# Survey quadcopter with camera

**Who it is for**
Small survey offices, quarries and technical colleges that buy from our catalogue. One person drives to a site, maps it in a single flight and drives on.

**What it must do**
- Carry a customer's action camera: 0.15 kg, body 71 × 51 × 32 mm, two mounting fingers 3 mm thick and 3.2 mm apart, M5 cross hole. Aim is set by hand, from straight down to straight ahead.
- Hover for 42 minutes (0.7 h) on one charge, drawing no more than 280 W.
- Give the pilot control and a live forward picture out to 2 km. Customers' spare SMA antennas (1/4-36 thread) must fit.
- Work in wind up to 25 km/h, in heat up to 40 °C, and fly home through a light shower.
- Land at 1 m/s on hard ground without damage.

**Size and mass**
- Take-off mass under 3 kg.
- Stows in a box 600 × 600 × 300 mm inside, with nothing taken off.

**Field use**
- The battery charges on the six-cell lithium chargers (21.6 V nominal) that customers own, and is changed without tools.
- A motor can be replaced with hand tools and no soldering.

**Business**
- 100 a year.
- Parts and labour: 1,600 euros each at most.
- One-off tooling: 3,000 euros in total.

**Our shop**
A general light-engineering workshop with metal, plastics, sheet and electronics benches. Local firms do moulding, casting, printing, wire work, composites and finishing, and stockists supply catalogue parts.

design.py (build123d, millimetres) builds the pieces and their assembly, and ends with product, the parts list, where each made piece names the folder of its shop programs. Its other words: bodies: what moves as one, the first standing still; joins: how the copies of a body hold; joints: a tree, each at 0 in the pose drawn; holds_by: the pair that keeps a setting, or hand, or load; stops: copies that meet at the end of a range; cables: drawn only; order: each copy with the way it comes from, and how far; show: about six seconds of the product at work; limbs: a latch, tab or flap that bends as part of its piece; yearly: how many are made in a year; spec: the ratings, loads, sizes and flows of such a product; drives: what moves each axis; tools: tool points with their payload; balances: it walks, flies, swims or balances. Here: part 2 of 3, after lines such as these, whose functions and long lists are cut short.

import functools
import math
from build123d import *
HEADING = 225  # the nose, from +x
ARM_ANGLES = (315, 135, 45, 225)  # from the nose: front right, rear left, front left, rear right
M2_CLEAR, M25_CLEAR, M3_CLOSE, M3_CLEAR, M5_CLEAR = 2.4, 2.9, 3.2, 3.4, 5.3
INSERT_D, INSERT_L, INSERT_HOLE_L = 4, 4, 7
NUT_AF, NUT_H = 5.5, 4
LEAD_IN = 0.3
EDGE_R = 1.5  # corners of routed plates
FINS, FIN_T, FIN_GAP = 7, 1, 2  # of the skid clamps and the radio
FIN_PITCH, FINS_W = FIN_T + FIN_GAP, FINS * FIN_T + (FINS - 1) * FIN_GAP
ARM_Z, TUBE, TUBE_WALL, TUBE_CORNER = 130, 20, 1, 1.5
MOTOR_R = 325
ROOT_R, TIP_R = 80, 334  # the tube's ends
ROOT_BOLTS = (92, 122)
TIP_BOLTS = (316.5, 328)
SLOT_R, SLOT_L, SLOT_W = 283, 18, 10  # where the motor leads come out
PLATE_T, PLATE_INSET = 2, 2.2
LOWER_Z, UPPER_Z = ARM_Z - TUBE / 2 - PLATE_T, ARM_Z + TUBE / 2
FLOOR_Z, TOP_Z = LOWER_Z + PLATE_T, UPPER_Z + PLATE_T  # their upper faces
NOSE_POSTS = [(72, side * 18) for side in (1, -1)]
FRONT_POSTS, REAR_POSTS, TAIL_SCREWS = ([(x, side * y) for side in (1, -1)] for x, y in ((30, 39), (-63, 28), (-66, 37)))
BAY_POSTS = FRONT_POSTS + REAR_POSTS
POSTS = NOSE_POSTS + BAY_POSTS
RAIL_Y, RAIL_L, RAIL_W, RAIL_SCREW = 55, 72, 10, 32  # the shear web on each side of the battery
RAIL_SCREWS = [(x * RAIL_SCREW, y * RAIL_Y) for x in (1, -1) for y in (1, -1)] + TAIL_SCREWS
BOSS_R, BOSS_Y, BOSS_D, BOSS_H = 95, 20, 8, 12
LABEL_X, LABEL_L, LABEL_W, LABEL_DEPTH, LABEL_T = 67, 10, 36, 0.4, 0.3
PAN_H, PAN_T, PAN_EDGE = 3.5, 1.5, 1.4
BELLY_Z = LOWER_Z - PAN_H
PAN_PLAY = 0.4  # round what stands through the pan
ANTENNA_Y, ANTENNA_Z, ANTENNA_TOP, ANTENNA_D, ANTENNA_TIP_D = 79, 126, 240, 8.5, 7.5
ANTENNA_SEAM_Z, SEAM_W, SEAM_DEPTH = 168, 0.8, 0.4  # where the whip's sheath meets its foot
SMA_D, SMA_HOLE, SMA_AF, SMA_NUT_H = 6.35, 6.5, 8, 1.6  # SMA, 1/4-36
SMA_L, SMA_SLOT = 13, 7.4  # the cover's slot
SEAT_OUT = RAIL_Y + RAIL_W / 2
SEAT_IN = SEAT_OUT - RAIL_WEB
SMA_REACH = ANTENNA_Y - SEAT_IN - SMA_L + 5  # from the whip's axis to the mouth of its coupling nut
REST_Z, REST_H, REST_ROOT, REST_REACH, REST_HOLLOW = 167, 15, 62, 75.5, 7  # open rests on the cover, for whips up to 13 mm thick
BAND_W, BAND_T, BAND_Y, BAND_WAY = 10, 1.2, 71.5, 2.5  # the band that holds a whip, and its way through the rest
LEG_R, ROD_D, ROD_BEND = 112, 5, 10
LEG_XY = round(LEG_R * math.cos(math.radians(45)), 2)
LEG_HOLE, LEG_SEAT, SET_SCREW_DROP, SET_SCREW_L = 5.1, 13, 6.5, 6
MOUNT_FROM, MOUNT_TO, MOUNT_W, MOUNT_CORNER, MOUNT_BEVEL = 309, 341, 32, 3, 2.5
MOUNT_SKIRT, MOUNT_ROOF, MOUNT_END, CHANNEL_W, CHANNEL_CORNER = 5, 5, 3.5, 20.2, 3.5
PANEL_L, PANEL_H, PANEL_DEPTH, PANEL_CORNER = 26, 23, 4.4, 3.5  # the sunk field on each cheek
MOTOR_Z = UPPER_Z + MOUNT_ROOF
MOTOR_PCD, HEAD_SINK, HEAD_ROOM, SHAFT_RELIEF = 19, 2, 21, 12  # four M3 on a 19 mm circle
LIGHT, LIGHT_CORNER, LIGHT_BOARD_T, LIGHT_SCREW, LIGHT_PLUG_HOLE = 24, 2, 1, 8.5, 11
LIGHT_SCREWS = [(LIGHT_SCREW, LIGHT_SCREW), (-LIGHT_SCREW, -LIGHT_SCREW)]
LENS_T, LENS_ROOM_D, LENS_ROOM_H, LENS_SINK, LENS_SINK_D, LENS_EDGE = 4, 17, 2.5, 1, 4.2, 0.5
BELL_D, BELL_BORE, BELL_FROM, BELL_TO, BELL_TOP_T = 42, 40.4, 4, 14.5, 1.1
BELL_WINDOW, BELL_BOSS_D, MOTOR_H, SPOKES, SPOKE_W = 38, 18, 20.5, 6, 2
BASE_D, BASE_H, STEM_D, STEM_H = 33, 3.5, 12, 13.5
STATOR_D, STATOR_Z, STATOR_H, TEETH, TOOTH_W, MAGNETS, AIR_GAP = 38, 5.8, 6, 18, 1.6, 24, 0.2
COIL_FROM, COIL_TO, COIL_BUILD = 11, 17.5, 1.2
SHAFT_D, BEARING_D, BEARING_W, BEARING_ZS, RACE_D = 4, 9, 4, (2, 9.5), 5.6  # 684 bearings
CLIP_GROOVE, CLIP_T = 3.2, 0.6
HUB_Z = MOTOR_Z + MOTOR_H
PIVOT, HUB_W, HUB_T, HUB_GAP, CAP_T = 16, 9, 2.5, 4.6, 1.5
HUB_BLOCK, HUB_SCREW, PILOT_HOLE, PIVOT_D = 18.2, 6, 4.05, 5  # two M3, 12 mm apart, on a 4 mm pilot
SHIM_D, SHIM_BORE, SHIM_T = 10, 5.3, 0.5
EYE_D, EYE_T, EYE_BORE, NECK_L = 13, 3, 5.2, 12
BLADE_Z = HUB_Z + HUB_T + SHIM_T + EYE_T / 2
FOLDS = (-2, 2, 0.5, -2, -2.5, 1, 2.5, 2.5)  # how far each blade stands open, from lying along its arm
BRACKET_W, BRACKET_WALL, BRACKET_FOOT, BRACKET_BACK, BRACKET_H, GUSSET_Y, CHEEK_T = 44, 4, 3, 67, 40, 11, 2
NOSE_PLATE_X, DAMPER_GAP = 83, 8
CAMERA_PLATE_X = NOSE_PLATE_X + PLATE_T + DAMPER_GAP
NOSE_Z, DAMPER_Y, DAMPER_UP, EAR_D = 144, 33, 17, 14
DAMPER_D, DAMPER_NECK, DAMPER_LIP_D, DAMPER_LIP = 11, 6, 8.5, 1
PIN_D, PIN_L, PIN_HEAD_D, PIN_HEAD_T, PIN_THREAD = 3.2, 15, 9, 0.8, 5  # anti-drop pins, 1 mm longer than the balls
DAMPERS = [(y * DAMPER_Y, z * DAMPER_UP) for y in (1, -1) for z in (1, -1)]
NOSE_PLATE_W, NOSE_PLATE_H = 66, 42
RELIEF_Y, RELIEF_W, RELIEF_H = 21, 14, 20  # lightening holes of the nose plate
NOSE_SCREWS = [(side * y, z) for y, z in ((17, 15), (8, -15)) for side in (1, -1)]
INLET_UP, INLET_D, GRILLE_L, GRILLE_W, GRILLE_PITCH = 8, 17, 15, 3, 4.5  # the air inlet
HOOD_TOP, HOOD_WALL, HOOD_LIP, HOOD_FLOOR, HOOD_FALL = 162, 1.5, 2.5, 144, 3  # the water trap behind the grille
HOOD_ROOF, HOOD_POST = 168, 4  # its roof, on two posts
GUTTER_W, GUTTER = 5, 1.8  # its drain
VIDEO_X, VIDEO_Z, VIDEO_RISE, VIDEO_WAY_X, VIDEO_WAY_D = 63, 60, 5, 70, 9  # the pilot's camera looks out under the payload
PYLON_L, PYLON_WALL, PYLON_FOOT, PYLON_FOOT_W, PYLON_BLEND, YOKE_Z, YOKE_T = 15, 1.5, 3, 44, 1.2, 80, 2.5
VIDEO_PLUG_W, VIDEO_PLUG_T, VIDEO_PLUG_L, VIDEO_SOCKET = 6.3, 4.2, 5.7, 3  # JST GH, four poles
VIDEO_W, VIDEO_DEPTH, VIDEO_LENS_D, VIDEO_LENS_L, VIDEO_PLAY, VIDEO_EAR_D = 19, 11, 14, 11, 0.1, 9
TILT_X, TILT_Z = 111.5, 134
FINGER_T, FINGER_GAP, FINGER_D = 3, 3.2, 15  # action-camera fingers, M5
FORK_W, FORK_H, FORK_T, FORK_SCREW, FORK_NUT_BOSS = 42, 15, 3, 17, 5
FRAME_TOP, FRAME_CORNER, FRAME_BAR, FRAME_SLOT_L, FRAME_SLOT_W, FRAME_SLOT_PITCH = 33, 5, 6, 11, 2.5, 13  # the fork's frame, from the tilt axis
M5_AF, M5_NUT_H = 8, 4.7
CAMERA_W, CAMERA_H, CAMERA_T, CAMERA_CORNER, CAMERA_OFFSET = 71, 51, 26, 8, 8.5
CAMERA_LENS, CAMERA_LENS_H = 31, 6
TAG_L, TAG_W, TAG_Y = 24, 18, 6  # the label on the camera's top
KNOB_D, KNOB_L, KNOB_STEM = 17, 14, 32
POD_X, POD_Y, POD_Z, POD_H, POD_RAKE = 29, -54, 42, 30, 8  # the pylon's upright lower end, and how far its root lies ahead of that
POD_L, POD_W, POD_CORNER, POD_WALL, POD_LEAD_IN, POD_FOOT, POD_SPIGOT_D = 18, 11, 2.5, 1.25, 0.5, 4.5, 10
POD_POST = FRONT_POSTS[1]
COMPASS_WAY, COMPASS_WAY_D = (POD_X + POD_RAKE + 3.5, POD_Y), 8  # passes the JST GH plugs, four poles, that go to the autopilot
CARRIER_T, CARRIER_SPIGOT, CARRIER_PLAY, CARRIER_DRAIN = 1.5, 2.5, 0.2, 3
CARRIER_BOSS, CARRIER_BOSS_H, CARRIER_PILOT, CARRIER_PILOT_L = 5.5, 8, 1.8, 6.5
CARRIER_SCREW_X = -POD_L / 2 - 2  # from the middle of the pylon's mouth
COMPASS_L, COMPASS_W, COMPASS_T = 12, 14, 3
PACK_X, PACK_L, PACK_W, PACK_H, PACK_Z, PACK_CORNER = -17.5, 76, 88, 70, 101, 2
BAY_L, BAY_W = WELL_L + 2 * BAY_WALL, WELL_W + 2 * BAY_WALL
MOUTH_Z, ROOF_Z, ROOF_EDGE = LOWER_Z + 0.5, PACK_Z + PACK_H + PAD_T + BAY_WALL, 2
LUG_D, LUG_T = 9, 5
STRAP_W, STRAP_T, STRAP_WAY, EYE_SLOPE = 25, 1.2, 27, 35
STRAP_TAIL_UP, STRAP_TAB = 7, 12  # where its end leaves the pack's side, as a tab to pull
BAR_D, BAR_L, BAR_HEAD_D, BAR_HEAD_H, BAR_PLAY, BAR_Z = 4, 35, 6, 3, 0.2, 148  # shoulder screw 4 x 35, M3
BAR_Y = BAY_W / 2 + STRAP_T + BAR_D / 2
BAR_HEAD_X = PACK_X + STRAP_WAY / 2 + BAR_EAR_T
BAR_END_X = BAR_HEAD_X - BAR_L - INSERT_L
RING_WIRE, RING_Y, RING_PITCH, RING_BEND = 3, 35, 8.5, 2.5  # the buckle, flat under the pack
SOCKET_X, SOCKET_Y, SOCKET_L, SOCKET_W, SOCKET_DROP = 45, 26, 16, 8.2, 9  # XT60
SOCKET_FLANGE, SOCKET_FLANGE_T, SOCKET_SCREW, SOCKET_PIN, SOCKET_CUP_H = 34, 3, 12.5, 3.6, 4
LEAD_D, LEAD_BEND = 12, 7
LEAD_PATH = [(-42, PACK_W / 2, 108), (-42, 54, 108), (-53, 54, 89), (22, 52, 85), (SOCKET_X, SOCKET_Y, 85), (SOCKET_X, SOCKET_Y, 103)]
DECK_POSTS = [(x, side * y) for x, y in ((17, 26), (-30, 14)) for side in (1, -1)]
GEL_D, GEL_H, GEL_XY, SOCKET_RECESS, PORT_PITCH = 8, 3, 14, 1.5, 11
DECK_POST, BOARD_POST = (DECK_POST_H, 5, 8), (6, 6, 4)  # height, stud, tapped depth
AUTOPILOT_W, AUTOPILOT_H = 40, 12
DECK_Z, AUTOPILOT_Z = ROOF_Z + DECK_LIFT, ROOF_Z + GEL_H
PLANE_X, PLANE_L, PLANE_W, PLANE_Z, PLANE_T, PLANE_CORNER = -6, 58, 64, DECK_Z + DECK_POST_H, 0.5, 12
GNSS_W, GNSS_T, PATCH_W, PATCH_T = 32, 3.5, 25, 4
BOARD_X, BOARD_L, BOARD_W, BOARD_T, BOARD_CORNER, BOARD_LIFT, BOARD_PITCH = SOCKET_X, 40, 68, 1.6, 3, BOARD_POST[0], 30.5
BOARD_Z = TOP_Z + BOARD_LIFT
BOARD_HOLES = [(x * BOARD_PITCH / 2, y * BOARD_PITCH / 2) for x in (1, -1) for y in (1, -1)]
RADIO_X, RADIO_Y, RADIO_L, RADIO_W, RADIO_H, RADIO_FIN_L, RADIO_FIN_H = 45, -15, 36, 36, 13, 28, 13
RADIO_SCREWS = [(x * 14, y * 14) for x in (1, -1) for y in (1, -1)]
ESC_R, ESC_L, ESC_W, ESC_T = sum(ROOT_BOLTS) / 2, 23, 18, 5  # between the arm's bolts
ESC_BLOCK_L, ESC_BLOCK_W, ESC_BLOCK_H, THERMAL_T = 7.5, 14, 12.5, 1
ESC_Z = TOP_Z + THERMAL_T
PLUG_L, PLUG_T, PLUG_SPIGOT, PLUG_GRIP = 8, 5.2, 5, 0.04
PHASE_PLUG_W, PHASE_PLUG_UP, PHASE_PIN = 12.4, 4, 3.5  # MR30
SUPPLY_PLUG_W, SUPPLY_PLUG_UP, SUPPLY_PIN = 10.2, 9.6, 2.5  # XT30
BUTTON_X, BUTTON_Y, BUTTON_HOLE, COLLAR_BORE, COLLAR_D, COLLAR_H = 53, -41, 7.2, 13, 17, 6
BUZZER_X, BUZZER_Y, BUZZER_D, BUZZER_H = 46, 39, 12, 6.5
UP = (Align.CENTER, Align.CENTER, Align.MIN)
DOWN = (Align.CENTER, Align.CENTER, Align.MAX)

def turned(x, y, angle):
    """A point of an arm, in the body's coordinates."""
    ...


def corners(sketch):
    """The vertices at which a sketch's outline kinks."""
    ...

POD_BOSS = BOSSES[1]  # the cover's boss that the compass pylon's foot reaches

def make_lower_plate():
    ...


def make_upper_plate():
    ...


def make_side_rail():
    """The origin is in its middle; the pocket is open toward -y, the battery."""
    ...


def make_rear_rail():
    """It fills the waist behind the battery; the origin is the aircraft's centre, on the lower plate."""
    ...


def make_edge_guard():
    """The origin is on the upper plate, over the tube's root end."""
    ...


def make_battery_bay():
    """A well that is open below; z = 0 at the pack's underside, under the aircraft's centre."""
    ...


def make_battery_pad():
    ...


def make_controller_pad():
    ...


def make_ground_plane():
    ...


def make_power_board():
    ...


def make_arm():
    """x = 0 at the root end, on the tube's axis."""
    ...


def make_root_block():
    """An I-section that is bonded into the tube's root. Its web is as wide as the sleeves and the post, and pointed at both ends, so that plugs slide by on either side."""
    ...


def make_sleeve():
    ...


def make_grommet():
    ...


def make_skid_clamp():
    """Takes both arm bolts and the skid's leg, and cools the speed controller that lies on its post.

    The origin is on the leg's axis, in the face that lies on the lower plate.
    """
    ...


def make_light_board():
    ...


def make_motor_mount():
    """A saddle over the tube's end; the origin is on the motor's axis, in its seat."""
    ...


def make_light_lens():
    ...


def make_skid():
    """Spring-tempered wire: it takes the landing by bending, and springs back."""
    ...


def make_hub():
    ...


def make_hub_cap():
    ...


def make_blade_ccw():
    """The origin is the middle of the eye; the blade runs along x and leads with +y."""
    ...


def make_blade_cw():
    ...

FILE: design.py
# ---------------------------------------------------------------- nose mount

def make_nose_bracket():
    """The origin is the middle of the face that carries the nose plate."""
    back, front = BRACKET_BACK - NOSE_PLATE_X, -BRACKET_WALL
    seat, floor, top, roof = (z - NOSE_Z for z in (TOP_Z, HOOD_FLOOR, HOOD_TOP, HOOD_ROOF))
    with BuildPart() as part:
        with BuildSketch(Plane.YZ) as wall:
            RectangleRounded(BRACKET_W, BRACKET_H, 2)
            with Locations((0, INLET_UP + 1)), GridLocations(1, GRILLE_PITCH, 1, 3):
                SlotOverall(GRILLE_L, GRILLE_W, mode=Mode.SUBTRACT)
            with Locations(*NOSE_SCREWS):
                Circle(INSERT_D / 2, mode=Mode.SUBTRACT)
        extrude(wall.sketch, amount=-BRACKET_WALL)
        with BuildSketch(Plane.XY.offset(seat)) as foot:
            with Locations((back, 0)):
                Rectangle(-back - BRACKET_WALL, BRACKET_W, align=(Align.MIN, Align.CENTER))
            with Locations(*[(x - NOSE_PLATE_X, y) for x, y in NOSE_POSTS]):
                Circle(M3_CLEAR / 2, mode=Mode.SUBTRACT)
        extrude(foot.sketch, amount=BRACKET_FOOT)
        # a trap behind the grille: drops strike its back wall and run down, and the air leaves round the lip at its top
        with BuildSketch(Plane.XZ.offset(GUSSET_Y), Plane.XZ.offset(-GUSSET_Y)) as sides:
            Polygon((back, seat), (front, seat), (front, roof), (front - HOOD_POST, roof), (front - HOOD_POST, top), (back, top), align=None)
        extrude(sides.sketch, amount=CHEEK_T / 2, both=True)
        with BuildSketch(Plane.XZ) as block:
            Polygon((back, seat), (front, seat), (front, top), (back, top), align=None)
        extrude(block.sketch, amount=GUSSET_Y, both=True)
        with BuildSketch(Plane.XZ) as trap:
            baffle, lip = back + HOOD_WALL, back + HOOD_WALL + HOOD_LIP
            Polygon((front, floor), (front, top), (lip, top), (lip, top - HOOD_LIP), (baffle, top - HOOD_WALL), (baffle, floor + HOOD_FALL), align=None)
        extrude(trap.sketch, amount=GUSSET_Y - CHEEK_T / 2, both=True, mode=Mode.SUBTRACT)
        # the drain runs through the wall, and down behind the nose plate into the open
        with BuildSketch(Plane.XZ) as drain:
            Polygon((front, floor), (-GUTTER, floor), (-GUTTER, -BRACKET_H / 2), (0, -BRACKET_H / 2), (0, floor + GUTTER), (front, floor + GUTTER), align=None)
        extrude(drain.sketch, amount=GUTTER_W / 2, both=True, mode=Mode.SUBTRACT)
        with Locations(((back + front) / 2, 0, roof)):
            Box(front - back, 2 * GUSSET_Y + CHEEK_T, HOOD_WALL, align=UP)
    return part.part


def pod_section(inset=0.0):
    """The compass pylon's outline, or one that lies inset within it."""
    with BuildSketch() as section:
        RectangleRounded(POD_L - 2 * inset, POD_W - 2 * inset, POD_CORNER - inset)
    return section.sketch


def pod_mouth():
    """The outline of the pylon's lower end, with the lug for the carrier's screw."""
    with BuildSketch() as mouth:
        add(pod_section())
        SlotCenterPoint((CARRIER_SCREW_X / 2, 0), (CARRIER_SCREW_X, 0), CARRIER_BOSS)
    return mouth.sketch


def make_compass_pylon():
    """A hollow strut with the leads inside, open below for the carrier; z = 0 on the pan, under the aircraft's centre."""
    root, knee = Vector(POD_X + POD_RAKE, POD_Y, -POD_FOOT), Vector(POD_X, POD_Y, POD_Z + POD_H - BELLY_Z)
    rake, mouth, screws = knee - root, Pos(POD_X, POD_Y, POD_Z - BELLY_Z), [Vector(POD_POST), POD_BOSS.position]
    with BuildPart() as part:
        with BuildSketch() as foot:
            SlotCenterPoint((screws[0] + screws[1]) / 2, screws[0], BOSS_D)
            with Locations((root.X, root.Y)):
                add(pod_section(-PYLON_WALL))
            fillet(corners(foot.sketch), EDGE_R)
            with Locations(*screws):
                Circle(M3_CLEAR / 2, mode=Mode.SUBTRACT)
        extrude(foot.sketch, amount=-POD_FOOT)
        extrude(Pos(root) * pod_section(), amount=rake.length, dir=rake.normalized())
        fillet(part.faces().filter_by(Plane.XY).sort_by(Axis.Z)[1].inner_wires().sort_by(SortBy.LENGTH)[-1].edges(), PYLON_BLEND)
        extrude(mouth * pod_section(), amount=POD_H)
        extrude(mouth * pod_mouth(), amount=CARRIER_BOSS_H)
        extrude(Pos(root) * pod_section(POD_WALL), amount=rake.length, dir=rake.normalized(), mode=Mode.SUBTRACT)
        extrude(mouth * pod_section(POD_WALL), amount=POD_H, mode=Mode.SUBTRACT)
        chamfer(part.faces().sort_by(Axis.Z)[0].inner_wires()[0].edges(), POD_LEAD_IN)
        with Locations(mouth * Pos(CARRIER_SCREW_X, 0)):
            Cylinder(CARRIER_PILOT / 2, CARRIER_PILOT_L, align=UP, mode=Mode.SUBTRACT)
        # a hollow spigot locates it in the pan, and takes the leads up to the lower plate
        with Locations(COMPASS_WAY):
            Cylinder(POD_SPIGOT_D / 2, PAN_H - PAN_PLAY, align=UP)
        chamfer(part.edges().group_by(Axis.Z)[-1], LEAD_IN)
        with Locations((*COMPASS_WAY, PAN_H)):
            Hole(COMPASS_WAY_D / 2, PAN_H + POD_FOOT)
    return part.part


def make_compass_carrier():
    """A tongue with a compass on each face, on a cap that shuts the pylon; the origin is the middle of the pylon's mouth."""
    with BuildPart() as part:
        extrude(pod_section(POD_WALL + CARRIER_PLAY), amount=CARRIER_SPIGOT)
        chamfer(part.edges().group_by(Axis.Z)[-1], LEAD_IN)
        extrude(pod_mouth(), amount=-CARRIER_T)
        with Locations((POD_L / 2, 0)):  # the drain
            Box(POD_L - COMPASS_W, CARRIER_DRAIN, 2 * CARRIER_SPIGOT, mode=Mode.SUBTRACT)
        Box(COMPASS_W, CARRIER_T, CARRIER_SPIGOT + COMPASS_L, align=UP)
        with Locations((CARRIER_SCREW_X, 0)):
            Hole(M2_CLEAR / 2)
    return part.part


def make_video_pylon():
    """A hollow strut under the belly, with the lead inside and a yoke for the pilot's camera; z = 0 on the pan, under the aircraft's centre."""
    yoke, pivot, width = YOKE_Z - BELLY_Z, VIDEO_Z - BELLY_Z, VIDEO_WAY_D + 2 * PYLON_WALL
    cheek_y = VIDEO_W / 2 + VIDEO_PLAY + CHEEK_T / 2
    rake = Vector(VIDEO_X - VIDEO_WAY_X, 0, yoke)
    with BuildPart() as part:
        with BuildSketch() as foot:
            with Locations((VIDEO_WAY_X, 0)):
                RectangleRounded(PYLON_L + 4, PYLON_FOOT_W, 7)
            with Locations(*NOSE_POSTS):
                Circle(M3_CLEAR / 2, mode=Mode.SUBTRACT)
        extrude(foot.sketch, amount=-PYLON_FOOT)
        with BuildSketch() as strut:
            with Locations((VIDEO_WAY_X, 0)):
                SlotOverall(PYLON_L, width)
        extrude(strut.sketch, amount=rake.length, dir=rake.normalized())
        fillet(part.faces().filter_by(Plane.XY).sort_by(Axis.Z)[1].inner_wires().sort_by(SortBy.LENGTH)[-1].edges(), PYLON_BLEND)
        with Locations((VIDEO_X, 0, yoke)):
            Box(PYLON_L + 2, 2 * cheek_y + CHEEK_T, YOKE_T, align=UP)
        with BuildSketch(Plane.XZ.offset(cheek_y), Plane.XZ.offset(-cheek_y)) as cheeks:
            with Locations((VIDEO_X, pivot)):
                root, ear = PYLON_L / 2 + 1, VIDEO_EAR_D / 2
                Polygon((-ear, 0), (ear, 0), (root, yoke - pivot), (-root, yoke - pivot), align=None)
                Circle(ear)
                Circle(M2_CLEAR / 2, mode=Mode.SUBTRACT)
        extrude(cheeks.sketch, amount=CHEEK_T / 2, both=True)
        with BuildSketch() as bore:
            with Locations((VIDEO_WAY_X, 0)):
                SlotOverall(PYLON_L - 2 * PYLON_WALL, VIDEO_WAY_D)
        extrude(bore.sketch, amount=rake.length, dir=rake.normalized(), mode=Mode.SUBTRACT)
    return part.part


@functools.cache
def eared_plate():
    """What both plates of the nose share: an ear for each damper, and the air inlet."""
    with BuildSketch() as outline:
        Rectangle(NOSE_PLATE_W, NOSE_PLATE_H)
        with Locations(*DAMPERS):
            Circle(EAR_D / 2)
        fillet(corners(outline.sketch), 4)
        with Locations(*DAMPERS):
            Circle(DAMPER_NECK / 2, mode=Mode.SUBTRACT)
        with Locations((0, INLET_UP)):
            Circle(INLET_D / 2, mode=Mode.SUBTRACT)
    return outline.sketch


def make_nose_plate():
    with BuildPart() as part:
        extrude(eared_plate(), amount=PLATE_T)
        with BuildSketch() as reliefs:
            with Locations((RELIEF_Y, 0), (-RELIEF_Y, 0)):
                RectangleRounded(RELIEF_W, RELIEF_H, 4)
        extrude(reliefs.sketch, amount=PLATE_T, mode=Mode.SUBTRACT)
        with Locations(*NOSE_SCREWS):
            Hole(M3_CLEAR / 2)
    return part.part


FORK_SCREWS = [(side * FORK_SCREW, TILT_Z - NOSE_Z) for side in (1, -1)]


def make_camera_plate():
    with BuildPart() as part:
        extrude(eared_plate(), amount=PLATE_T)
        with Locations(*FORK_SCREWS):
            Hole(M3_CLEAR / 2)
    return part.part


def fingers(length, places):
    """Action-camera fingers about the y axis, rooted length behind it."""
    with BuildPart() as part:
        with BuildSketch(*[Plane.XZ.offset(-y) for y in places]) as outline:
            Circle(FINGER_D / 2)
            Rectangle(length, FINGER_D, align=(Align.MAX, Align.CENTER))
            Circle(M5_CLEAR / 2, mode=Mode.SUBTRACT)
        extrude(outline.sketch, amount=FINGER_T / 2, both=True)
    return part.part


FINGER_PITCH = FINGER_T + FINGER_GAP
FORK_HALF = FINGER_PITCH + FINGER_T / 2


def make_camera_fork():
    """The origin is on the tilt axis."""
    reach = TILT_X - CAMERA_PLATE_X - PLATE_T
    prongs = fingers(reach, (-FINGER_PITCH, 0, FINGER_PITCH))
    with BuildPart() as part:
        with BuildSketch(Plane.YZ.offset(-reach)) as foot:
            with Locations((0, -FORK_H / 2)):
                Rectangle(FORK_W, FRAME_TOP + FORK_H / 2, align=(Align.CENTER, Align.MIN))
            chamfer(foot.vertices().group_by(Axis.Y)[-1], FRAME_CORNER)
            fillet(foot.vertices(), 4)
            with Locations((0, FORK_H / 2 + 1)):  # open round the air inlet
                RectangleRounded(FORK_W - 2 * FRAME_BAR, FRAME_TOP - FRAME_BAR - FORK_H / 2 - 1, 4, align=(Align.CENTER, Align.MIN), mode=Mode.SUBTRACT)
            with Locations((0, FRAME_TOP - FRAME_BAR / 2)), GridLocations(FRAME_SLOT_PITCH, 1, 2, 1):
                SlotOverall(FRAME_SLOT_L, FRAME_SLOT_W, mode=Mode.SUBTRACT)
            with Locations((FORK_SCREW, 0), (-FORK_SCREW, 0)):
                Circle(M3_CLEAR / 2, mode=Mode.SUBTRACT)
        extrude(foot.sketch, amount=FORK_T)
        add(prongs)
        with BuildSketch(Plane.XZ.offset(FORK_HALF)) as nut_seat:
            Circle(FINGER_D / 2 - 1)
            RegularPolygon(M5_AF / 2 + 0.15, 6, major_radius=False, mode=Mode.SUBTRACT)
        extrude(nut_seat.sketch, amount=FORK_NUT_BOSS)
    return part.part


CAMERA_MID = CAMERA_OFFSET + CAMERA_H / 2
LENS_AT = (CAMERA_OFFSET + CAMERA_H - CAMERA_LENS / 2, (CAMERA_W - CAMERA_LENS) / 2)
GLASS_T = 0.6


def make_camera():
    """Action camera with its fingers folded out, looking down; the origin is on the tilt axis."""
    prongs = fingers(CAMERA_OFFSET + 1, (-FINGER_PITCH / 2, FINGER_PITCH / 2))
    with BuildPart() as part:
        with BuildSketch() as outline:
            with Locations((CAMERA_MID, 0)):
                RectangleRounded(CAMERA_H, CAMERA_W, CAMERA_CORNER)
        extrude(outline.sketch, amount=CAMERA_T / 2, both=True)
        fillet(part.edges().filter_by(Plane.XY), 2.5)
        with BuildSketch(Plane.XY.offset(3 - CAMERA_T / 2)) as lens:
            with Locations(LENS_AT):
                RectangleRounded(CAMERA_LENS - 0.4, CAMERA_LENS - 0.4, CAMERA_CORNER - 0.2)
        extrude(lens.sketch, amount=-CAMERA_LENS_H - 3)
        add(prongs.rotate(Axis.Z, 180))
        with BuildSketch(Plane.YZ.offset(CAMERA_OFFSET + CAMERA_H)) as shutter:
            with Locations((-19, 0)):
                RectangleRounded(14, 11, 3)
        extrude(shutter.sketch, amount=0.8)
        with BuildSketch(Plane.XZ.offset(-CAMERA_W / 2)) as mode_button:
            with Locations((CAMERA_MID - 8, 0)):
                RectangleRounded(13, 11, 3)
        extrude(mode_button.sketch, amount=-0.6)
        with BuildSketch(Plane.XZ.offset(CAMERA_W / 2)) as door_seam:
            with Locations((CAMERA_MID, 0)):
                RectangleRounded(33, 19, 2)
                RectangleRounded(32, 18, 1.5, mode=Mode.SUBTRACT)
        extrude(door_seam.sketch, amount=-0.5, mode=Mode.SUBTRACT)
        with BuildSketch(Plane.XY.offset(-CAMERA_T / 2)) as front_screen:
            with Locations((LENS_AT[0] - 3, -16)):
                RectangleRounded(28, 27, 3)
        extrude(front_screen.sketch, amount=0.4, mode=Mode.SUBTRACT)
        with Locations((CAMERA_MID, 0, CAMERA_T / 2 - GLASS_T)):
            add(make_camera_screen(), mode=Mode.SUBTRACT)
        with Locations((*LENS_AT, -CAMERA_T / 2 - CAMERA_LENS_H)):
            add(make_camera_glass(), mode=Mode.SUBTRACT)
    return part.part


def make_camera_screen():
    with BuildPart() as part:
        with BuildSketch() as outline:
            RectangleRounded(CAMERA_H - 7, CAMERA_W - 7, CAMERA_CORNER - 3.5)
        extrude(outline.sketch, amount=GLASS_T)
    return part.part


def make_camera_glass():
    with BuildPart() as part:
        Cylinder(11, GLASS_T, align=UP)
    return part.part


def make_camera_label():
    with BuildPart() as part:
        with BuildSketch(Plane.YZ) as outline:
            RectangleRounded(TAG_L, TAG_W, 1)
        extrude(outline.sketch, amount=LABEL_T)
    return part.part


def make_thumbscrew():
    """M5; the origin is the middle of the face that bears on the fork."""
    with BuildPart() as part:
        with BuildSketch(Plane.XY.offset(KNOB_STEM)) as knob:
            Circle(KNOB_D / 2)
            with PolarLocations(KNOB_D / 2 + 1.5, 6):
                Circle(3, mode=Mode.SUBTRACT)
        extrude(knob.sketch, amount=KNOB_L)
        Cylinder(4.75, KNOB_STEM, align=UP)
        Cylinder(2.5, 21, align=DOWN)
    return part.part


def make_damper():
    """Silicone ball; z = 0 is the face of the first plate, and the second stands DAMPER_GAP from it."""
    neck, lip, out = DAMPER_NECK / 2, DAMPER_LIP_D / 2, PLATE_T + DAMPER_LIP
    with BuildPart() as part:
        with BuildSketch(Plane.XZ) as section:
            with BuildLine():
                Polyline((lip, 0), (neck, 0), (neck, -PLATE_T), (lip, -PLATE_T), (neck, -out), (1.8, -out), (1.8, DAMPER_GAP + out), (neck, DAMPER_GAP + out),
                         (lip, DAMPER_GAP + PLATE_T), (neck, DAMPER_GAP + PLATE_T), (neck, DAMPER_GAP), (lip, DAMPER_GAP))
                ThreePointArc((lip, DAMPER_GAP), (DAMPER_D / 2, DAMPER_GAP / 2), (lip, 0))
            make_face()
        revolve(section.sketch, Axis.Z)
    return part.part


def make_anti_drop_pin():
    """A binding post whose head can't pass the plate's hole; z = 0 under the head."""
    with BuildPart() as part:
        Cylinder(PIN_HEAD_D / 2, PIN_HEAD_T, align=DOWN)
        Cylinder(PIN_D / 2, PIN_L, align=UP)
        with Locations((0, 0, PIN_L)):
            Hole(1, PIN_THREAD + 2)  # M2
    return part.part


def make_anti_drop_screw():
    with BuildPart() as part:
        Cylinder(PIN_HEAD_D / 2, PIN_HEAD_T, align=UP)
        Cylinder(1, PIN_THREAD, align=DOWN)
        with BuildSketch(Plane.XY.offset(PIN_HEAD_T)) as socket:
            RegularPolygon(0.65, 6, major_radius=False)
        extrude(socket.sketch, amount=-1.2, mode=Mode.SUBTRACT)
    return part.part


# ---------------------------------------------------------------- motor, bought whole

def make_motor_base():
    with BuildPart() as part:
        Cylinder(BASE_D / 2, BASE_H, align=UP)
        with PolarLocations(12, 4):  # air windows, between the screws
            Cylinder(3, BASE_H, align=UP, mode=Mode.SUBTRACT)
        Cylinder(STEM_D / 2 + 1, STATOR_Z, align=UP)
        Cylinder(STEM_D / 2, STEM_H, align=UP)
        Hole(BEARING_D / 2 - 0.6)
        Cylinder(BEARING_D / 2, BEARING_ZS[0] + BEARING_W, align=UP, mode=Mode.SUBTRACT)
        with Locations((0, 0, BEARING_ZS[1])):
            Cylinder(BEARING_D / 2, BEARING_W, align=UP, mode=Mode.SUBTRACT)
        with PolarLocations(MOTOR_PCD / 2, 4, 45):
            Hole(1.5)  # M3
    return part.part


def make_motor_stator():
    with BuildPart() as part:
        with BuildSketch() as lamination:
            Circle(STATOR_D / 2)
            Circle(COIL_TO + 0.5, mode=Mode.SUBTRACT)
            with PolarLocations(STATOR_D / 2, TEETH, 180 / TEETH):
                Rectangle(4, 1.4, mode=Mode.SUBTRACT)
            with PolarLocations((COIL_FROM + COIL_TO) / 2, TEETH):
                Rectangle(COIL_TO - COIL_FROM + 2, TOOTH_W)
            Circle(COIL_FROM - 0.3)
            Circle(STEM_D / 2, mode=Mode.SUBTRACT)
        extrude(lamination.sketch, amount=STATOR_H)
    return part.part


def make_motor_winding():
    with BuildPart() as coil:
        ends = []
        for radius, width in ((COIL_FROM, 3.4), (COIL_TO, 4.6)):
            with BuildSketch(Plane.YZ.offset(radius), mode=Mode.PRIVATE) as turn:
                with Locations((0, STATOR_H / 2)):
                    RectangleRounded(width, STATOR_H + 2 * COIL_BUILD, COIL_BUILD)
            ends.append(turn.sketch)
        loft(ends)
        Box(2 * STATOR_D, TOOTH_W, STATOR_H, align=UP, mode=Mode.SUBTRACT)
    with BuildPart() as part:
        with PolarLocations(0, TEETH):
            add(coil.part)
        with Locations((0, 0, -0.7)):  # the links from coil to coil
            Cylinder(COIL_FROM + 1.5, 1, align=DOWN)
            Cylinder(COIL_FROM + 0.5, 1, align=DOWN, mode=Mode.SUBTRACT)
    return part.part


def make_motor_bell():
    rim, under = BELL_D / 2, BELL_TO - BELL_TOP_T
    with BuildPart() as part:
        with BuildSketch(Plane.XZ) as section:
            Polygon((SHAFT_D / 2, STEM_H), (RACE_D / 2, STEM_H), (RACE_D / 2, STEM_H + 0.5), (BELL_BOSS_D / 2, STEM_H + 0.5), (BELL_BOSS_D / 2 + 1, under), (BELL_BORE / 2, under),
                    (BELL_BORE / 2, BELL_FROM), (rim, BELL_FROM), (rim, under), (rim - BELL_TOP_T, BELL_TO), (BELL_BOSS_D / 2 + 2, BELL_TO), (BELL_BOSS_D / 2, BELL_TO + 2), (BELL_BOSS_D / 2, MOTOR_H), (SHAFT_D / 2, MOTOR_H), align=None)
        revolve(section.sketch, Axis.Z)
        with BuildSketch(Plane.XY.offset(under)) as windows:
            Circle(BELL_WINDOW / 2)
            Circle(BELL_BOSS_D / 2 + 2.5, mode=Mode.SUBTRACT)
            with PolarLocations(BELL_D / 4, SPOKES, 90):
                Rectangle(BELL_D / 2, SPOKE_W, mode=Mode.SUBTRACT)
            fillet(windows.vertices(), 1.5)
        extrude(windows.sketch, amount=BELL_TOP_T, mode=Mode.SUBTRACT)
        with Locations((0, HUB_SCREW), (0, -HUB_SCREW)):
            Hole(1.5)  # M3
    return part.part


def make_motor_magnets():
    with BuildPart() as part:
        with BuildSketch() as ring:
            Circle(BELL_BORE / 2)
            Circle(STATOR_D / 2 + AIR_GAP, mode=Mode.SUBTRACT)
            with PolarLocations(STATOR_D / 2, MAGNETS):
                Rectangle(1.6, 1, mode=Mode.SUBTRACT)
        extrude(ring.sketch, amount=STATOR_H + 1)
    return part.part


def make_motor_shaft():
    with BuildPart() as part:
        with Locations((0, 0, 0.3)):
            Cylinder(SHAFT_D / 2, MOTOR_H + 3, align=UP)
        chamfer(part.edges().filter_by(GeomType.CIRCLE), LEAD_IN)
        with Locations((0, 0, BEARING_ZS[0])):
            Cylinder(SHAFT_D / 2, CLIP_T, align=DOWN, mode=Mode.SUBTRACT)
            Cylinder(CLIP_GROOVE / 2, CLIP_T, align=DOWN)
    return part.part


def make_motor_clip():
    with BuildPart() as part:
        Cylinder(3.2, CLIP_T, align=DOWN)
        Hole(CLIP_GROOVE / 2)
        Box(4, CLIP_GROOVE - 0.5, CLIP_T, align=(Align.MIN, Align.CENTER, Align.MAX), mode=Mode.SUBTRACT)
    return part.part


def ring(outside, bore, height):
    with BuildPart() as part:
        Cylinder(outside / 2, height, align=UP)
        Hole(bore / 2)
    return part.part


def make_bearing_outer():
    return ring(BEARING_D, RACE_D + 0.1, BEARING_W)


def make_bearing_inner():
    return ring(RACE_D, SHAFT_D, BEARING_W)


# ---------------------------------------------------------------- antennas and battery, bought

def make_antenna():
    """A whip on a right-angle SMA plug; the origin is the elbow, and the plug faces -y."""
    top, reach = ANTENNA_TOP - ANTENNA_Z, SMA_REACH
    taper = REST_Z + REST_H + 2 - ANTENNA_Z
    with BuildPart() as part:
        with BuildSketch(Plane.XZ) as section:
            Polygon((0, -6), (ANTENNA_D / 2, -6), (ANTENNA_D / 2, taper), (ANTENNA_TIP_D / 2, top), (0, top), align=None)
            with Locations((ANTENNA_D / 2, ANTENNA_SEAM_Z - ANTENNA_Z)):
                Rectangle(2 * SEAM_DEPTH, SEAM_W, mode=Mode.SUBTRACT)
        revolve(section.sketch, Axis.Z)
        fillet([part.edges().filter_by(GeomType.CIRCLE).sort_by(Axis.Z)[k] for k in (0, -1)], 1.5)
        with Locations(Plane.XZ):
            Cylinder(3, reach - 6, align=UP)
        with BuildSketch(Plane.XZ.offset(reach - 7)) as coupling:
            RegularPolygon(SMA_AF / 2, 6, major_radius=False)
        extrude(coupling.sketch, amount=7)
        with Locations(Plane.XZ.offset(reach)):
            Cylinder(SMA_D / 2, 5, align=DOWN, mode=Mode.SUBTRACT)
    return part.part


def band_outline(grow=0.0):
    """Round the whip and the outer part of its rest; the origin is on the whip's axis."""
    with BuildSketch() as outline:
        Circle(ANTENNA_D / 2 + grow)
        Rectangle(ANTENNA_D + 2 * grow, ANTENNA_Y - BAND_Y + grow, align=(Align.CENTER, Align.MAX))
    return outline.sketch


def make_antenna_band():
    """Hook-and-loop, drawn closed."""
    with BuildPart() as part:
        with BuildSketch() as section:
            add(band_outline(BAND_T))
            add(band_outline(), mode=Mode.SUBTRACT)
        extrude(section.sketch, amount=BAND_W)
    return part.part


def make_battery():
    with BuildPart() as part:
        Box(PACK_L, PACK_W, PACK_H, align=UP)
        fillet(part.edges(), PACK_CORNER)
        with Locations((-PACK_L / 2, 0, 7)):  # the charger's socket for cell taps and thermistor
            Box(4, 25, 6, mode=Mode.SUBTRACT)
    return part.part


def make_battery_lead():
    """Both leads in one sleeve, and the XT60 plug; the origin is the middle of the pack's underside."""
    points = [Vector(point) - Vector(PACK_X, 0, PACK_Z) for point in LEAD_PATH]
    grip = FLOOR_Z - SOCKET_DROP - LEAD_PATH[-1][2]
    with BuildPart() as part:
        with BuildLine() as path:
            FilletPolyline(*points, radius=LEAD_BEND)
        with BuildSketch(Plane(points[0], z_dir=(0, 1, 0))) as section:
            Circle(LEAD_D / 2)
        sweep(section.sketch, path.line)
        with Locations(points[-1]):
            Box(SOCKET_L, LEAD_D + 1, 3)
            Box(SOCKET_L, SOCKET_W, grip, align=UP)
            Box(SOCKET_L - 1.6, SOCKET_W - 1.6, grip + 7, align=UP)
    return part.part


def strap_eye(d):
    """The section of an eye round a bar of diameter d, which lies at the origin; the doubled webbing leaves along -y, flush with the eye's -x side."""
    radius, slope = d / 2 + STRAP_T, math.radians(EYE_SLOPE)
    x, y = turned(radius, 0, -EYE_SLOPE)
    seam_x = 2 * STRAP_T - radius
    seam_y = y - (x - seam_x) / math.tan(slope)
    with BuildSketch() as eye:
        Circle(radius)
        Polygon((-radius, 0), (-radius, seam_y), (seam_x, seam_y), (x, y), align=None)
    return eye.sketch

@functools.cache
def strap_section(ring_y):
    """Doubled webbing from the left bar, down the bay's wall and round the pack's edge to a wire of the buckle; z = 0 under the pack."""
    wall, side, bar, wire = BAY_W / 2, PACK_W / 2, (BAR_Y, BAR_Z - PACK_Z), (ring_y, -STRAP_T - RING_WIRE / 2)
    inner = [(wall, bar[1]), (wall, MOUTH_Z - PACK_Z), (side, PACK_CORNER + 1), (side, 0), (ring_y, 0)]
    outer = [(y + 2 * STRAP_T, z) for y, z in inner[:3]] + [(side + 2 * STRAP_T, -2 * STRAP_T), (ring_y, -2 * STRAP_T)]
    eyes = Pos(*bar) * strap_eye(BAR_D), Pos(*wire) * Rot(0, 0, 90) * strap_eye(RING_WIRE).mirror(Plane.YZ)
    with BuildSketch() as section:
        Polygon(*inner, *reversed(outer), align=None)
        for corner, radius in ((inner[3], PACK_CORNER), (outer[3], PACK_CORNER + 2 * STRAP_T)):
            fillet(section.vertices().sort_by_distance((*corner, 0))[0], radius)
        add(eyes)
        for centre, d in ((bar, BAR_D), (wire, RING_WIRE)):
            with Locations(centre):
                Circle(d / 2, mode=Mode.SUBTRACT)
    return section.sketch


def make_strap():
    """The long half: a sewn eye on the right bar, under the pack, through the buckle and back onto itself, with 75 mm of hook-and-loop lap and a tab."""
    half = strap_section(RING_PITCH / 2 - RING_Y)
    with BuildPart() as part:
        with BuildSketch(Plane.YZ) as section:
            add(half)
            with Locations(Pos(PACK_W / 2 + 2 * STRAP_T, STRAP_TAIL_UP) * Rot(0, 0, 20)):
                Rectangle(STRAP_TAB, STRAP_T, align=(Align.MIN, Align.CENTER))
        extrude(section.sketch, amount=STRAP_W / 2, both=True)
    return part.part


def make_buckle_strap():
    """The short half, sewn round the left bar and the buckle."""
    half = strap_section(RING_Y + RING_PITCH / 2)
    with BuildPart() as part:
        with BuildSketch(Plane.YZ) as section:
            add(half)
        extrude(section.sketch, amount=STRAP_W / 2, both=True)
    return part.part


def make_strap_buckle():
    with BuildPart() as part:
        with BuildSketch(mode=Mode.PRIVATE) as loop:
            RectangleRounded(STRAP_W + 2 * RING_BEND, RING_PITCH, RING_BEND)
        with BuildSketch(Plane.YZ) as wire:
            with Locations((RING_PITCH / 2, 0)):
                Circle(RING_WIRE / 2)
        sweep(wire.sketch, loop.wire())
    return part.part


def make_strap_bar():
    """A shoulder screw; the origin is under its head."""
    with BuildPart() as part:
        Cylinder(BAR_HEAD_D / 2, BAR_HEAD_H, align=UP)
        Cylinder(BAR_D / 2, BAR_L, align=DOWN)
        Cylinder(1.5, BAR_L + INSERT_L, align=DOWN)  # M3
        chamfer(part.edges().group_by(Axis.Z)[0], LEAD_IN)
        with BuildSketch(Plane.XY.offset(BAR_HEAD_H)) as socket:
            RegularPolygon(1.25, 6, major_radius=False)
        extrude(socket.sketch, amount=-2, mode=Mode.SUBTRACT)
    return part.part


def make_battery_socket():  # XT60 panel socket
    with BuildPart() as part:
        with BuildSketch() as flange:
            SlotOverall(SOCKET_FLANGE, SOCKET_W)
            with Locations((SOCKET_SCREW, 0), (-SOCKET_SCREW, 0)):
                Circle(1.25, mode=Mode.SUBTRACT)  # M2.5
        extrude(flange.sketch, amount=SOCKET_FLANGE_T)
        Box(SOCKET_L, SOCKET_W, SOCKET_DROP, align=DOWN)
        with Locations((0, 0, -SOCKET_DROP)):
            Box(SOCKET_L - 1.6 - PLUG_GRIP, SOCKET_W - 1.6, 7, align=UP, mode=Mode.SUBTRACT)
        with Locations((SOCKET_PIN, 0), (-SOCKET_PIN, 0)):
            Cylinder(2.1, SOCKET_FLANGE_T + SOCKET_CUP_H, align=UP)
    return part.part


def make_antenna_socket():
    """SMA bulkhead jack; z = 0 on the floor of the rail's pocket, the thread points outward."""
    with BuildPart() as part:
        with BuildSketch() as flange:
            RegularPolygon(SMA_AF / 2, 6, major_radius=False)
        extrude(flange.sketch, amount=-1.5)
        Box(6, 6, 6, align=DOWN)
        Cylinder(SMA_D / 2, SMA_L, align=UP)
    return part.part


def make_antenna_nut():
    return hexagon(SMA_AF, SMA_NUT_H, SMA_D)


# ---------------------------------------------------------------- electronics, bought

def make_speed_controller():
    """Its heat plate faces down, and its sockets toward -x."""
    plugs = ((PHASE_PLUG_UP, make_plug(PHASE_PLUG_W - PLUG_GRIP)), (SUPPLY_PLUG_UP, make_plug(SUPPLY_PLUG_W - PLUG_GRIP)))
    with BuildPart() as part:
        Box(ESC_L, ESC_W, ESC_T, align=UP)
        fillet(part.edges().filter_by(Axis.X), 1)
        with Locations((ESC_L / 2 - 4, 0, ESC_T + 2.5)):  # input capacitor
            Cylinder(3.15, ESC_W - 3, rotation=(90, 0, 0))
        with Locations((-ESC_L / 2, 0)):
            Box(ESC_BLOCK_L, ESC_BLOCK_W, ESC_BLOCK_H, align=(Align.MIN, Align.CENTER, Align.MIN))
        for up, plug in plugs:
            with Locations((-ESC_L / 2, 0, up)):
                add(plug, mode=Mode.SUBTRACT)
    return part.part


def make_plug(width):
    """A keyed plug that points along x; x = 0 at its shoulder."""
    with BuildPart() as part:
        for less, length in ((0, -PLUG_L), (1.4, PLUG_SPIGOT)):
            with BuildSketch(Plane.YZ) as section:
                Rectangle(width - less, PLUG_T - less)
                chamfer(section.vertices().group_by(Axis.X)[0], 1.2)
            extrude(section.sketch, amount=length)
    return part.part


def make_thermal_pad():
    with BuildPart() as part:
        Box(ESC_L, ESC_W, THERMAL_T, align=UP)
    return part.part


def make_compass():
    with BuildPart() as part:
        Box(COMPASS_L, COMPASS_W, COMPASS_T, align=UP)
    return part.part


def make_autopilot():
    with BuildPart() as part:
        with BuildSketch() as case:
            RectangleRounded(AUTOPILOT_W, AUTOPILOT_W, 3)
        extrude(case.sketch, amount=AUTOPILOT_H)
        chamfer(part.edges().group_by(Axis.Z)[-1], 1)
        with Locations((0, 0, AUTOPILOT_H / 2 + 0.5)), PolarLocations(AUTOPILOT_W / 2, 4), GridLocations(1, PORT_PITCH, 1, 3):  # latching sockets
            Box(2 * SOCKET_RECESS, 8, 4, mode=Mode.SUBTRACT)
    return part.part


def make_gel_damper():
    with BuildPart() as part:
        Cylinder(GEL_D / 2, GEL_H, align=UP)
    return part.part


def make_receiver():
    with BuildPart() as part:
        with BuildSketch() as board:
            RectangleRounded(GNSS_W, GNSS_W, 3)
        extrude(board.sketch, amount=GNSS_T)
        with BuildSketch(Plane.XY.offset(GNSS_T)) as patch:
            RectangleRounded(PATCH_W, PATCH_W, 2)
        extrude(patch.sketch, amount=PATCH_T)
    return part.part


def make_radio():
    with BuildPart() as part:
        with BuildSketch() as case:
            RectangleRounded(RADIO_L, RADIO_W, 2)
        extrude(case.sketch, amount=RADIO_H)
        with Locations(*RADIO_SCREWS):
            Cylinder(1.5, 6, align=UP, mode=Mode.SUBTRACT)  # M3
        with GridLocations(1, FIN_PITCH, 1, FINS):  # its fins reach down into the open air
            Box(RADIO_FIN_L, FIN_T, RADIO_FIN_H, align=DOWN)
    return part.part


def make_video_camera():
    """The origin is between its side screws."""
    with BuildPart() as part:
        Box(VIDEO_DEPTH, VIDEO_W, VIDEO_W)
        chamfer(part.edges().filter_by(Axis.X), 1.5)
        with Locations(Plane.YZ.offset(VIDEO_DEPTH / 2)):
            Cylinder(VIDEO_LENS_D / 2, VIDEO_LENS_L, align=UP)
            with Locations((0, 0, VIDEO_LENS_L)):
                Cone(3, 5.5, 1.5, align=DOWN, mode=Mode.SUBTRACT)
        with Locations(*[Rot(side * 90, 0, 0) * Pos(0, 0, VIDEO_W / 2) for side in (1, -1)]):
            Cylinder(1, 4, align=DOWN, mode=Mode.SUBTRACT)  # M2
        with Locations((-VIDEO_DEPTH / 2, 0)):  # its socket, in the open at the back
            Box(2 * VIDEO_SOCKET, VIDEO_PLUG_W - PLUG_GRIP, VIDEO_PLUG_T, mode=Mode.SUBTRACT)
    return part.part


def make_video_plug():
    """It points along x; x = 0 at its tip."""
    with BuildPart() as part:
        Box(VIDEO_PLUG_L, VIDEO_PLUG_W, VIDEO_PLUG_T, align=(Align.MAX, Align.CENTER, Align.CENTER))
    return part.part


def make_buzzer():
    with BuildPart() as part:
        Cylinder(BUZZER_D / 2, BUZZER_H, align=UP)
        with Locations((0, 0, BUZZER_H)):
            Hole(1, 1.5)
    return part.part


def make_button():
    """z = 0 is the panel's outer face."""
    with BuildPart() as part:
        Cylinder(3.5, 7)
        Cylinder(2, 8, align=UP)
        with Locations((0, 0, -PLATE_T)):
            Cylinder(4.75, 12, align=DOWN)
            Box(6, 0.6, 17, align=DOWN)
    return part.part


# ---------------------------------------------------------------- standard parts

def hexagon(across, height, bore):
    with BuildPart() as part:
        with BuildSketch() as outline:
            RegularPolygon(across / 2, 6, major_radius=False)
            Circle(bore / 2, mode=Mode.SUBTRACT)
        extrude(outline.sketch, amount=height)
    return part.part


@functools.cache
def button_screw(d, length):
    """ISO 7380."""
    head, high, key = {2.5: (4.7, 1.4, 1.5), 3: (5.7, 1.65, 2)}[d]
    with BuildPart() as part:
        with BuildSketch(Plane.XZ) as section:
            with BuildLine():
                Polyline((0.42 * d, high), (0, high), (0, -length), (d / 2 - 0.35, -length), (d / 2, 0.35 - length), (d / 2, 0), (head / 2, 0), (head / 2, 0.25))
                RadiusArc((head / 2, 0.25), (0.42 * d, high), -d)
            make_face()
        revolve(section.sketch, Axis.Z)
        with BuildSketch(Plane.XY.offset(high)) as socket:
            RegularPolygon(key / 2, 6, major_radius=False)
        extrude(socket.sketch, amount=-0.6 * high, mode=Mode.SUBTRACT)
    return part.part


@functools.cache
def m2_screw(length):
    """ISO 4762."""
    with BuildPart() as part:
        Cylinder(1.9, 2, align=UP)
        Cylinder(1, length, align=DOWN)
        with BuildSketch(Plane.XY.offset(2)) as socket:
            RegularPolygon(0.75, 6, major_radius=False)
        extrude(socket.sketch, amount=-1.1, mode=Mode.SUBTRACT)
    return part.part


def make_set_screw():
    """ISO 4026."""
    with BuildPart() as part:
        Cylinder(1.5, SET_SCREW_L, align=DOWN)
        chamfer(part.edges().group_by(Axis.Z)[0], 0.35)
        with BuildSketch() as socket:
            RegularPolygon(0.75, 6, major_radius=False)
        extrude(socket.sketch, amount=-2, mode=Mode.SUBTRACT)
    return part.part


def make_tapping_screw():
    """ST2.2 x 6.5, pan head."""
    with BuildPart() as part:
        with BuildSketch(Plane.XZ) as section:
            Polygon((0, 1.8), (0, -6.5), (0.2, -6.5), (1.1, -4.7), (1.1, 0), (2.1, 0), (2.1, 1.1), (1.4, 1.8), align=None)
        revolve(section.sketch, Axis.Z)
        with Locations((0, 0, 1.8)), PolarLocations(0, 2, 0, 180):
            Box(2, 0.5, 1, align=DOWN, mode=Mode.SUBTRACT)
    return part.part


def make_locknut():
    body = hexagon(NUT_AF, 2.4, 3)
    with BuildPart() as part:
        Cylinder(2.6, NUT_H, align=UP)
        Hole(1.5)
        add(body)
    return part.part


def make_insert():
    with BuildPart() as part:
        Cylinder(INSERT_D / 2, INSERT_L, align=DOWN)
        Hole(1.5)
    return part.part


def hexagon_post(height, stud, tapped):
    with BuildPart() as part:
        with BuildSketch() as outline:
            RegularPolygon(NUT_AF / 2, 6, major_radius=False)
        extrude(outline.sketch, amount=height)
        Cylinder(1.5, stud, align=DOWN)
        with Locations((0, 0, height)):
            Hole(1.5, tapped)
    return part.part


# ---------------------------------------------------------------- places

BODY = Rot(0, 0, HEADING)
ARMS = [BODY * Rot(0, 0, angle) for angle in ARM_ANGLES]
MOTORS = [arm * Pos(MOTOR_R, 0, MOTOR_Z) for arm in ARMS]
HUBS = [arm * Pos(MOTOR_R, 0, HUB_Z) for arm in ARMS]
PIVOTS = [hub * Pos(0, side * PIVOT) for hub in HUBS for side in (1, -1)]
BLADES = [pivot * Pos(0, 0, BLADE_Z - HUB_Z) * Rot(0, 0, 180 - side * fold) for pivot, side, fold in zip(PIVOTS, (1, -1) * 4, FOLDS)]
LIGHTS = [arm * Plane.YZ.offset(MOUNT_TO).location * Pos(0, ARM_Z) for arm in ARMS]
FLANKS = [BODY * Rot(0, 0, angle) for angle in (0, 180)]
TILT = BODY * Pos(TILT_X, 0, TILT_Z)
VIDEO = BODY * Pos(VIDEO_X, 0, VIDEO_Z) * Rot(0, -VIDEO_RISE, 0)
UPPER_DAMPERS = DAMPERS[::2]
FLIP, TO_LEFT, TO_RIGHT, TO_FORE = Rot(180, 0, 0), Rot(-90, 0, 0), Rot(90, 0, 0), Rot(0, 90, 0)
CHEEK_Y = MOUNT_W / 2 - PANEL_DEPTH


def at(x, y, z):
    return BODY * Pos(x, y, z)


def on_nose(x, y=0, up=0):
    """A place on an upright plate of the nose, with its z forward."""
    return BODY * Plane.YZ.offset(x).location * Pos(y, NOSE_Z + up)


def spot(place):
    return [round(v, 3) for v in place.position]


def way(frame, x, y, z):
    return [round(v, 5) for v in (frame * Pos(x, y, z)).position - frame.position]


if __name__ == "__main__":
    arm, root_block, sleeve, grommet, mount, clamp = make_arm(), make_root_block(), make_sleeve(), make_grommet(), make_motor_mount(), make_skid_clamp()
    base, stator, winding, bell, magnets = make_motor_base(), make_motor_stator(), make_motor_winding(), make_motor_bell(), make_motor_magnets()
    shaft, clip, outer_ring, inner_ring = make_motor_shaft(), make_motor_clip(), make_bearing_outer(), make_bearing_inner()
    hub, cap, blade_ccw, blade_cw, shim = make_hub(), make_hub_cap(), make_blade_ccw(), make_blade_cw(), ring(SHIM_D, SHIM_BORE, SHIM_T)
    wave_washer = ring(SHIM_D, SHIM_BORE, HUB_GAP - EYE_T - 2 * SHIM_T)
    rail, guard = make_side_rail(), make_edge_guard()
    light_board, lens, skid, damper = make_light_board(), make_light_lens(), make_skid(), make_damper()
    antenna, antenna_socket, antenna_nut, antenna_band = make_antenna(), make_antenna_socket(), make_antenna_nut(), make_antenna_band()
    controller, controller_pad, gel, deck_post = make_speed_controller(), make_controller_pad(), make_gel_damper(), hexagon_post(*DECK_POST)
    thermal_pad, phase_plug, supply_plug = make_thermal_pad(), make_plug(PHASE_PLUG_W), make_plug(SUPPLY_PLUG_W)
    compass, strap_bar, set_screw = make_compass(), make_strap_bar(), make_set_screw()
    pin, pin_screw, pin_x = make_anti_drop_pin(), make_anti_drop_screw(), NOSE_PLATE_X - DAMPER_LIP
    locknut, insert, standoff, board_post = make_locknut(), make_insert(), hexagon(NUT_AF, TUBE, 3), hexagon_post(*BOARD_POST)
    m3 = functools.partial(button_screw, 3)
    assembly = Compound(children=[
        at(0, 0, LOWER_Z) * make_lower_plate(),  # Lower plate-1
        at(0, 0, UPPER_Z) * make_upper_plate(),  # Upper plate-1
        *[at(*post, FLOOR_Z) * standoff for post in NOSE_POSTS + FRONT_POSTS],  # Standoff
        at(0, 0, FLOOR_Z) * make_rear_rail(),  # Rear rail-1
        *[flank * Pos(0, RAIL_Y, ARM_Z) * rail for flank in FLANKS],  # Side rail
        *[at(*p, z) * turn * m3(8) for z, turn in ((LOWER_Z, FLIP), (TOP_Z, Rot())) for p in RAIL_SCREWS],  # Rail screw
        *[flank * Pos(0, SEAT_IN, ANTENNA_Z) * TO_LEFT * antenna_socket for flank in FLANKS],  # Antenna socket
        *[flank * Pos(0, SEAT_OUT, ANTENNA_Z) * TO_LEFT * antenna_nut for flank in FLANKS],  # Antenna nut
        *[a * Pos(ROOT_R, 0, TOP_Z) * guard for a in ARMS],  # Edge guard
        *[a * Pos(ROOT_R, 0, ARM_Z) * arm for a in ARMS],  # Arm
        *[a * Pos(ROOT_R, 0, ARM_Z) * root_block for a in ARMS],  # Root block
        *[a * Pos(r, 0, ARM_Z) * sleeve for a in ARMS for r in ROOT_BOLTS],  # Crush sleeve
        *[a * Pos(r, 0, ARM_Z) * TO_LEFT * sleeve for a in ARMS for r in TIP_BOLTS],  # Crush sleeve
        *[a * Pos(SLOT_R, 0, UPPER_Z) * grommet for a in ARMS],  # Grommet
        *[a * Pos(ROOT_BOLTS[0], 0, TOP_Z) * m3(30) for a in ARMS],  # Inner arm bolt
        *[a * Pos(ROOT_BOLTS[1], 0, TOP_Z) * m3(30) for a in ARMS],  # Outer arm bolt
        *[a * Pos(LEG_R, 0, LOWER_Z) * clamp for a in ARMS],  # Skid clamp
        *[a * Pos(LEG_R, -ROD_D / 2 - SET_SCREW_L, LOWER_Z - SET_SCREW_DROP) * TO_RIGHT * set_screw for a in ARMS],  # Leg screw
        *[flank * Pos(0, LEG_XY, 0) * skid for flank in FLANKS],  # Skid
        *[motor * mount for motor in MOTORS],  # Motor mount
        *[a * Pos(r, -CHEEK_Y, ARM_Z) * TO_RIGHT * m3(30) for a in ARMS for r in TIP_BOLTS],  # Mount bolt
        *[a * Pos(r, CHEEK_Y, ARM_Z) * TO_LEFT * locknut for a in ARMS for r in TIP_BOLTS],  # Mount nut
        *[light * light_board for light in LIGHTS],  # Light board
        *[light * Pos(0, 0, LIGHT_BOARD_T) * lens for light in LIGHTS],  # Light lens
        *[light * Pos(*p, LIGHT_BOARD_T + LENS_T - LENS_SINK) * m2_screw(8) for light in LIGHTS for p in LIGHT_SCREWS],  # Light screw
        *[motor * base for motor in MOTORS],  # Motor base
        *[motor * Pos(0, 0, STATOR_Z) * stator for motor in MOTORS],  # Motor stator
        *[motor * Pos(0, 0, STATOR_Z) * winding for motor in MOTORS],  # Motor winding
        *[motor * Pos(0, 0, z) * outer_ring for motor in MOTORS for z in BEARING_ZS],  # Motor bearing outer ring
        *[motor * Pos(0, 0, z) * inner_ring for motor in MOTORS for z in BEARING_ZS],  # Motor bearing inner ring
        *[motor * shaft for motor in MOTORS],  # Motor shaft
        *[motor * Pos(0, 0, BEARING_ZS[0]) * clip for motor in MOTORS],  # Motor clip
        *[motor * bell for motor in MOTORS],  # Motor bell
        *[motor * Pos(0, 0, STATOR_Z - 0.5) * magnets for motor in MOTORS],  # Motor magnets
        *[motor * Rot(0, 0, angle) * Pos(MOTOR_PCD / 2, 0, HEAD_SINK - MOUNT_ROOF) * FLIP * m3(6) for motor in MOTORS for angle in range(45, 360, 90)],  # Motor screw
        *[place * hub for place in HUBS],  # Hub
        *[place * Pos(0, 0, HUB_T + HUB_GAP) * cap for place in HUBS],  # Hub cap
        *[place * Pos(0, side * HUB_SCREW, HUB_T + HUB_GAP + CAP_T) * m3(14) for place in HUBS for side in (1, -1)],  # Hub screw
        *[pivot * Pos(0, 0, z) * shim for z in (HUB_T, HUB_T + SHIM_T + EYE_T) for pivot in PIVOTS],  # Blade shim
        *[pivot * Pos(0, 0, HUB_T + 2 * SHIM_T + EYE_T) * wave_washer for pivot in PIVOTS],  # Wave washer
        *[pivot * Pos(0, 0, HUB_T + HUB_GAP + CAP_T) * m3(8) for pivot in PIVOTS],  # Pivot screw
        *[place * blade_ccw for place in BLADES[:4]],  # Anticlockwise blade
        *[place * blade_cw for place in BLADES[4:]],  # Clockwise blade
        at(0, 0, PACK_Z) * make_battery_bay(),  # Battery bay-1
        *[at(*post, TOP_Z + (LUG_T if post in BAY_POSTS else BRACKET_FOOT)) * m3(12) for post in POSTS],  # Frame screw
        at(PACK_X, 0, PACK_Z + PACK_H) * make_battery_pad(),  # Battery pad-1
        at(PACK_X, 0, PACK_Z) * make_battery(),  # Battery-1
        at(PACK_X, 0, PACK_Z) * make_battery_lead(),  # Battery lead-1
        at(PACK_X, 0, PACK_Z) * Rot(0, 0, 180) * make_strap(),  # Battery strap-1
        at(PACK_X, 0, PACK_Z) * make_buckle_strap(),  # Buckle strap-1
        at(PACK_X, RING_Y, PACK_Z - STRAP_T - RING_WIRE / 2) * make_strap_buckle(),  # Strap buckle-1
        *[at(BAR_HEAD_X, side * BAR_Y, BAR_Z) * TO_FORE * strap_bar for side in (1, -1)],  # Strap bar
        *[at(BAR_END_X, side * BAR_Y, BAR_Z) * TO_FORE * FLIP * insert for side in (1, -1)],  # Bar insert
        at(SOCKET_X, SOCKET_Y, FLOOR_Z) * make_battery_socket(),  # Battery socket-1
        *[at(SOCKET_X + side * SOCKET_SCREW, SOCKET_Y, LOWER_Z) * FLIP * button_screw(2.5, 5) for side in (1, -1)],  # Socket screw
        at(BOARD_X, 0, BOARD_Z) * make_power_board(),  # Power board-1
        *[at(BOARD_X + x, y, TOP_Z) * board_post for x, y in BOARD_HOLES],  # Board post
        *[at(BOARD_X + x, y, BOARD_Z + BOARD_T) * m3(5) for x, y in BOARD_HOLES],  # Board screw
        *[at(BOARD_X + x, y, UPPER_Z) * FLIP * locknut for x, y in BOARD_HOLES],  # Board nut
        *[a * Pos(ESC_R, 0, TOP_Z) * thermal_pad for a in ARMS],  # Thermal pad
        *[a * Pos(ESC_R, 0, ESC_Z) * controller for a in ARMS],  # Speed controller
        *[a * Pos(ESC_R, 0, ESC_Z + ESC_T) * controller_pad for a in ARMS],  # Controller pad
        *[a * Pos(ESC_R - ESC_L / 2, 0, ESC_Z + PHASE_PLUG_UP) * phase_plug for a in ARMS],  # Phase plug
        *[a * Pos(ESC_R - ESC_L / 2, 0, ESC_Z + SUPPLY_PLUG_UP) * supply_plug for a in ARMS],  # Supply plug
        at(RADIO_X, RADIO_Y, FLOOR_Z) * make_radio(),  # Radio-1
        *[at(RADIO_X + x, RADIO_Y + y, LOWER_Z) * FLIP * m3(6) for x, y in RADIO_SCREWS],  # Radio screw
        at(BUTTON_X, BUTTON_Y, LOWER_Z) * FLIP * make_button(),  # Arming button-1
        at(BUTTON_X, BUTTON_Y, LOWER_Z) * FLIP * hexagon(10, 1.8, 7),  # Button nut-1
        at(BUZZER_X, BUZZER_Y, FLOOR_Z + BUZZER_H) * FLIP * make_buzzer(),  # Buzzer-1
        *[at(*post, DECK_Z) * insert for post in DECK_POSTS],  # Bay insert
        *[at(*post, DECK_Z) * deck_post for post in DECK_POSTS],  # Deck post
        *[at(x * GEL_XY, y * GEL_XY, ROOF_Z) * gel for x in (1, -1) for y in (1, -1)],  # Gel damper
        at(0, 0, AUTOPILOT_Z) * make_autopilot(),  # Autopilot-1
        at(0, 0, PLANE_Z) * make_ground_plane(),  # Ground plane-1
        *[at(*post, PLANE_Z + PLANE_T) * m3(8) for post in DECK_POSTS],  # Plane screw
        at(0, 0, PLANE_Z + PLANE_T) * make_receiver(),  # Satellite receiver-1
        at(NOSE_PLATE_X, 0, NOSE_Z) * make_nose_bracket(),  # Nose bracket-1
        *[on_nose(NOSE_PLATE_X, *p) * insert for p in NOSE_SCREWS],  # Nose insert
        at(0, 0, BELLY_Z) * make_compass_pylon(),  # Compass pylon-1
        at(POD_X, POD_Y, POD_Z) * make_compass_carrier(),  # Compass carrier-1
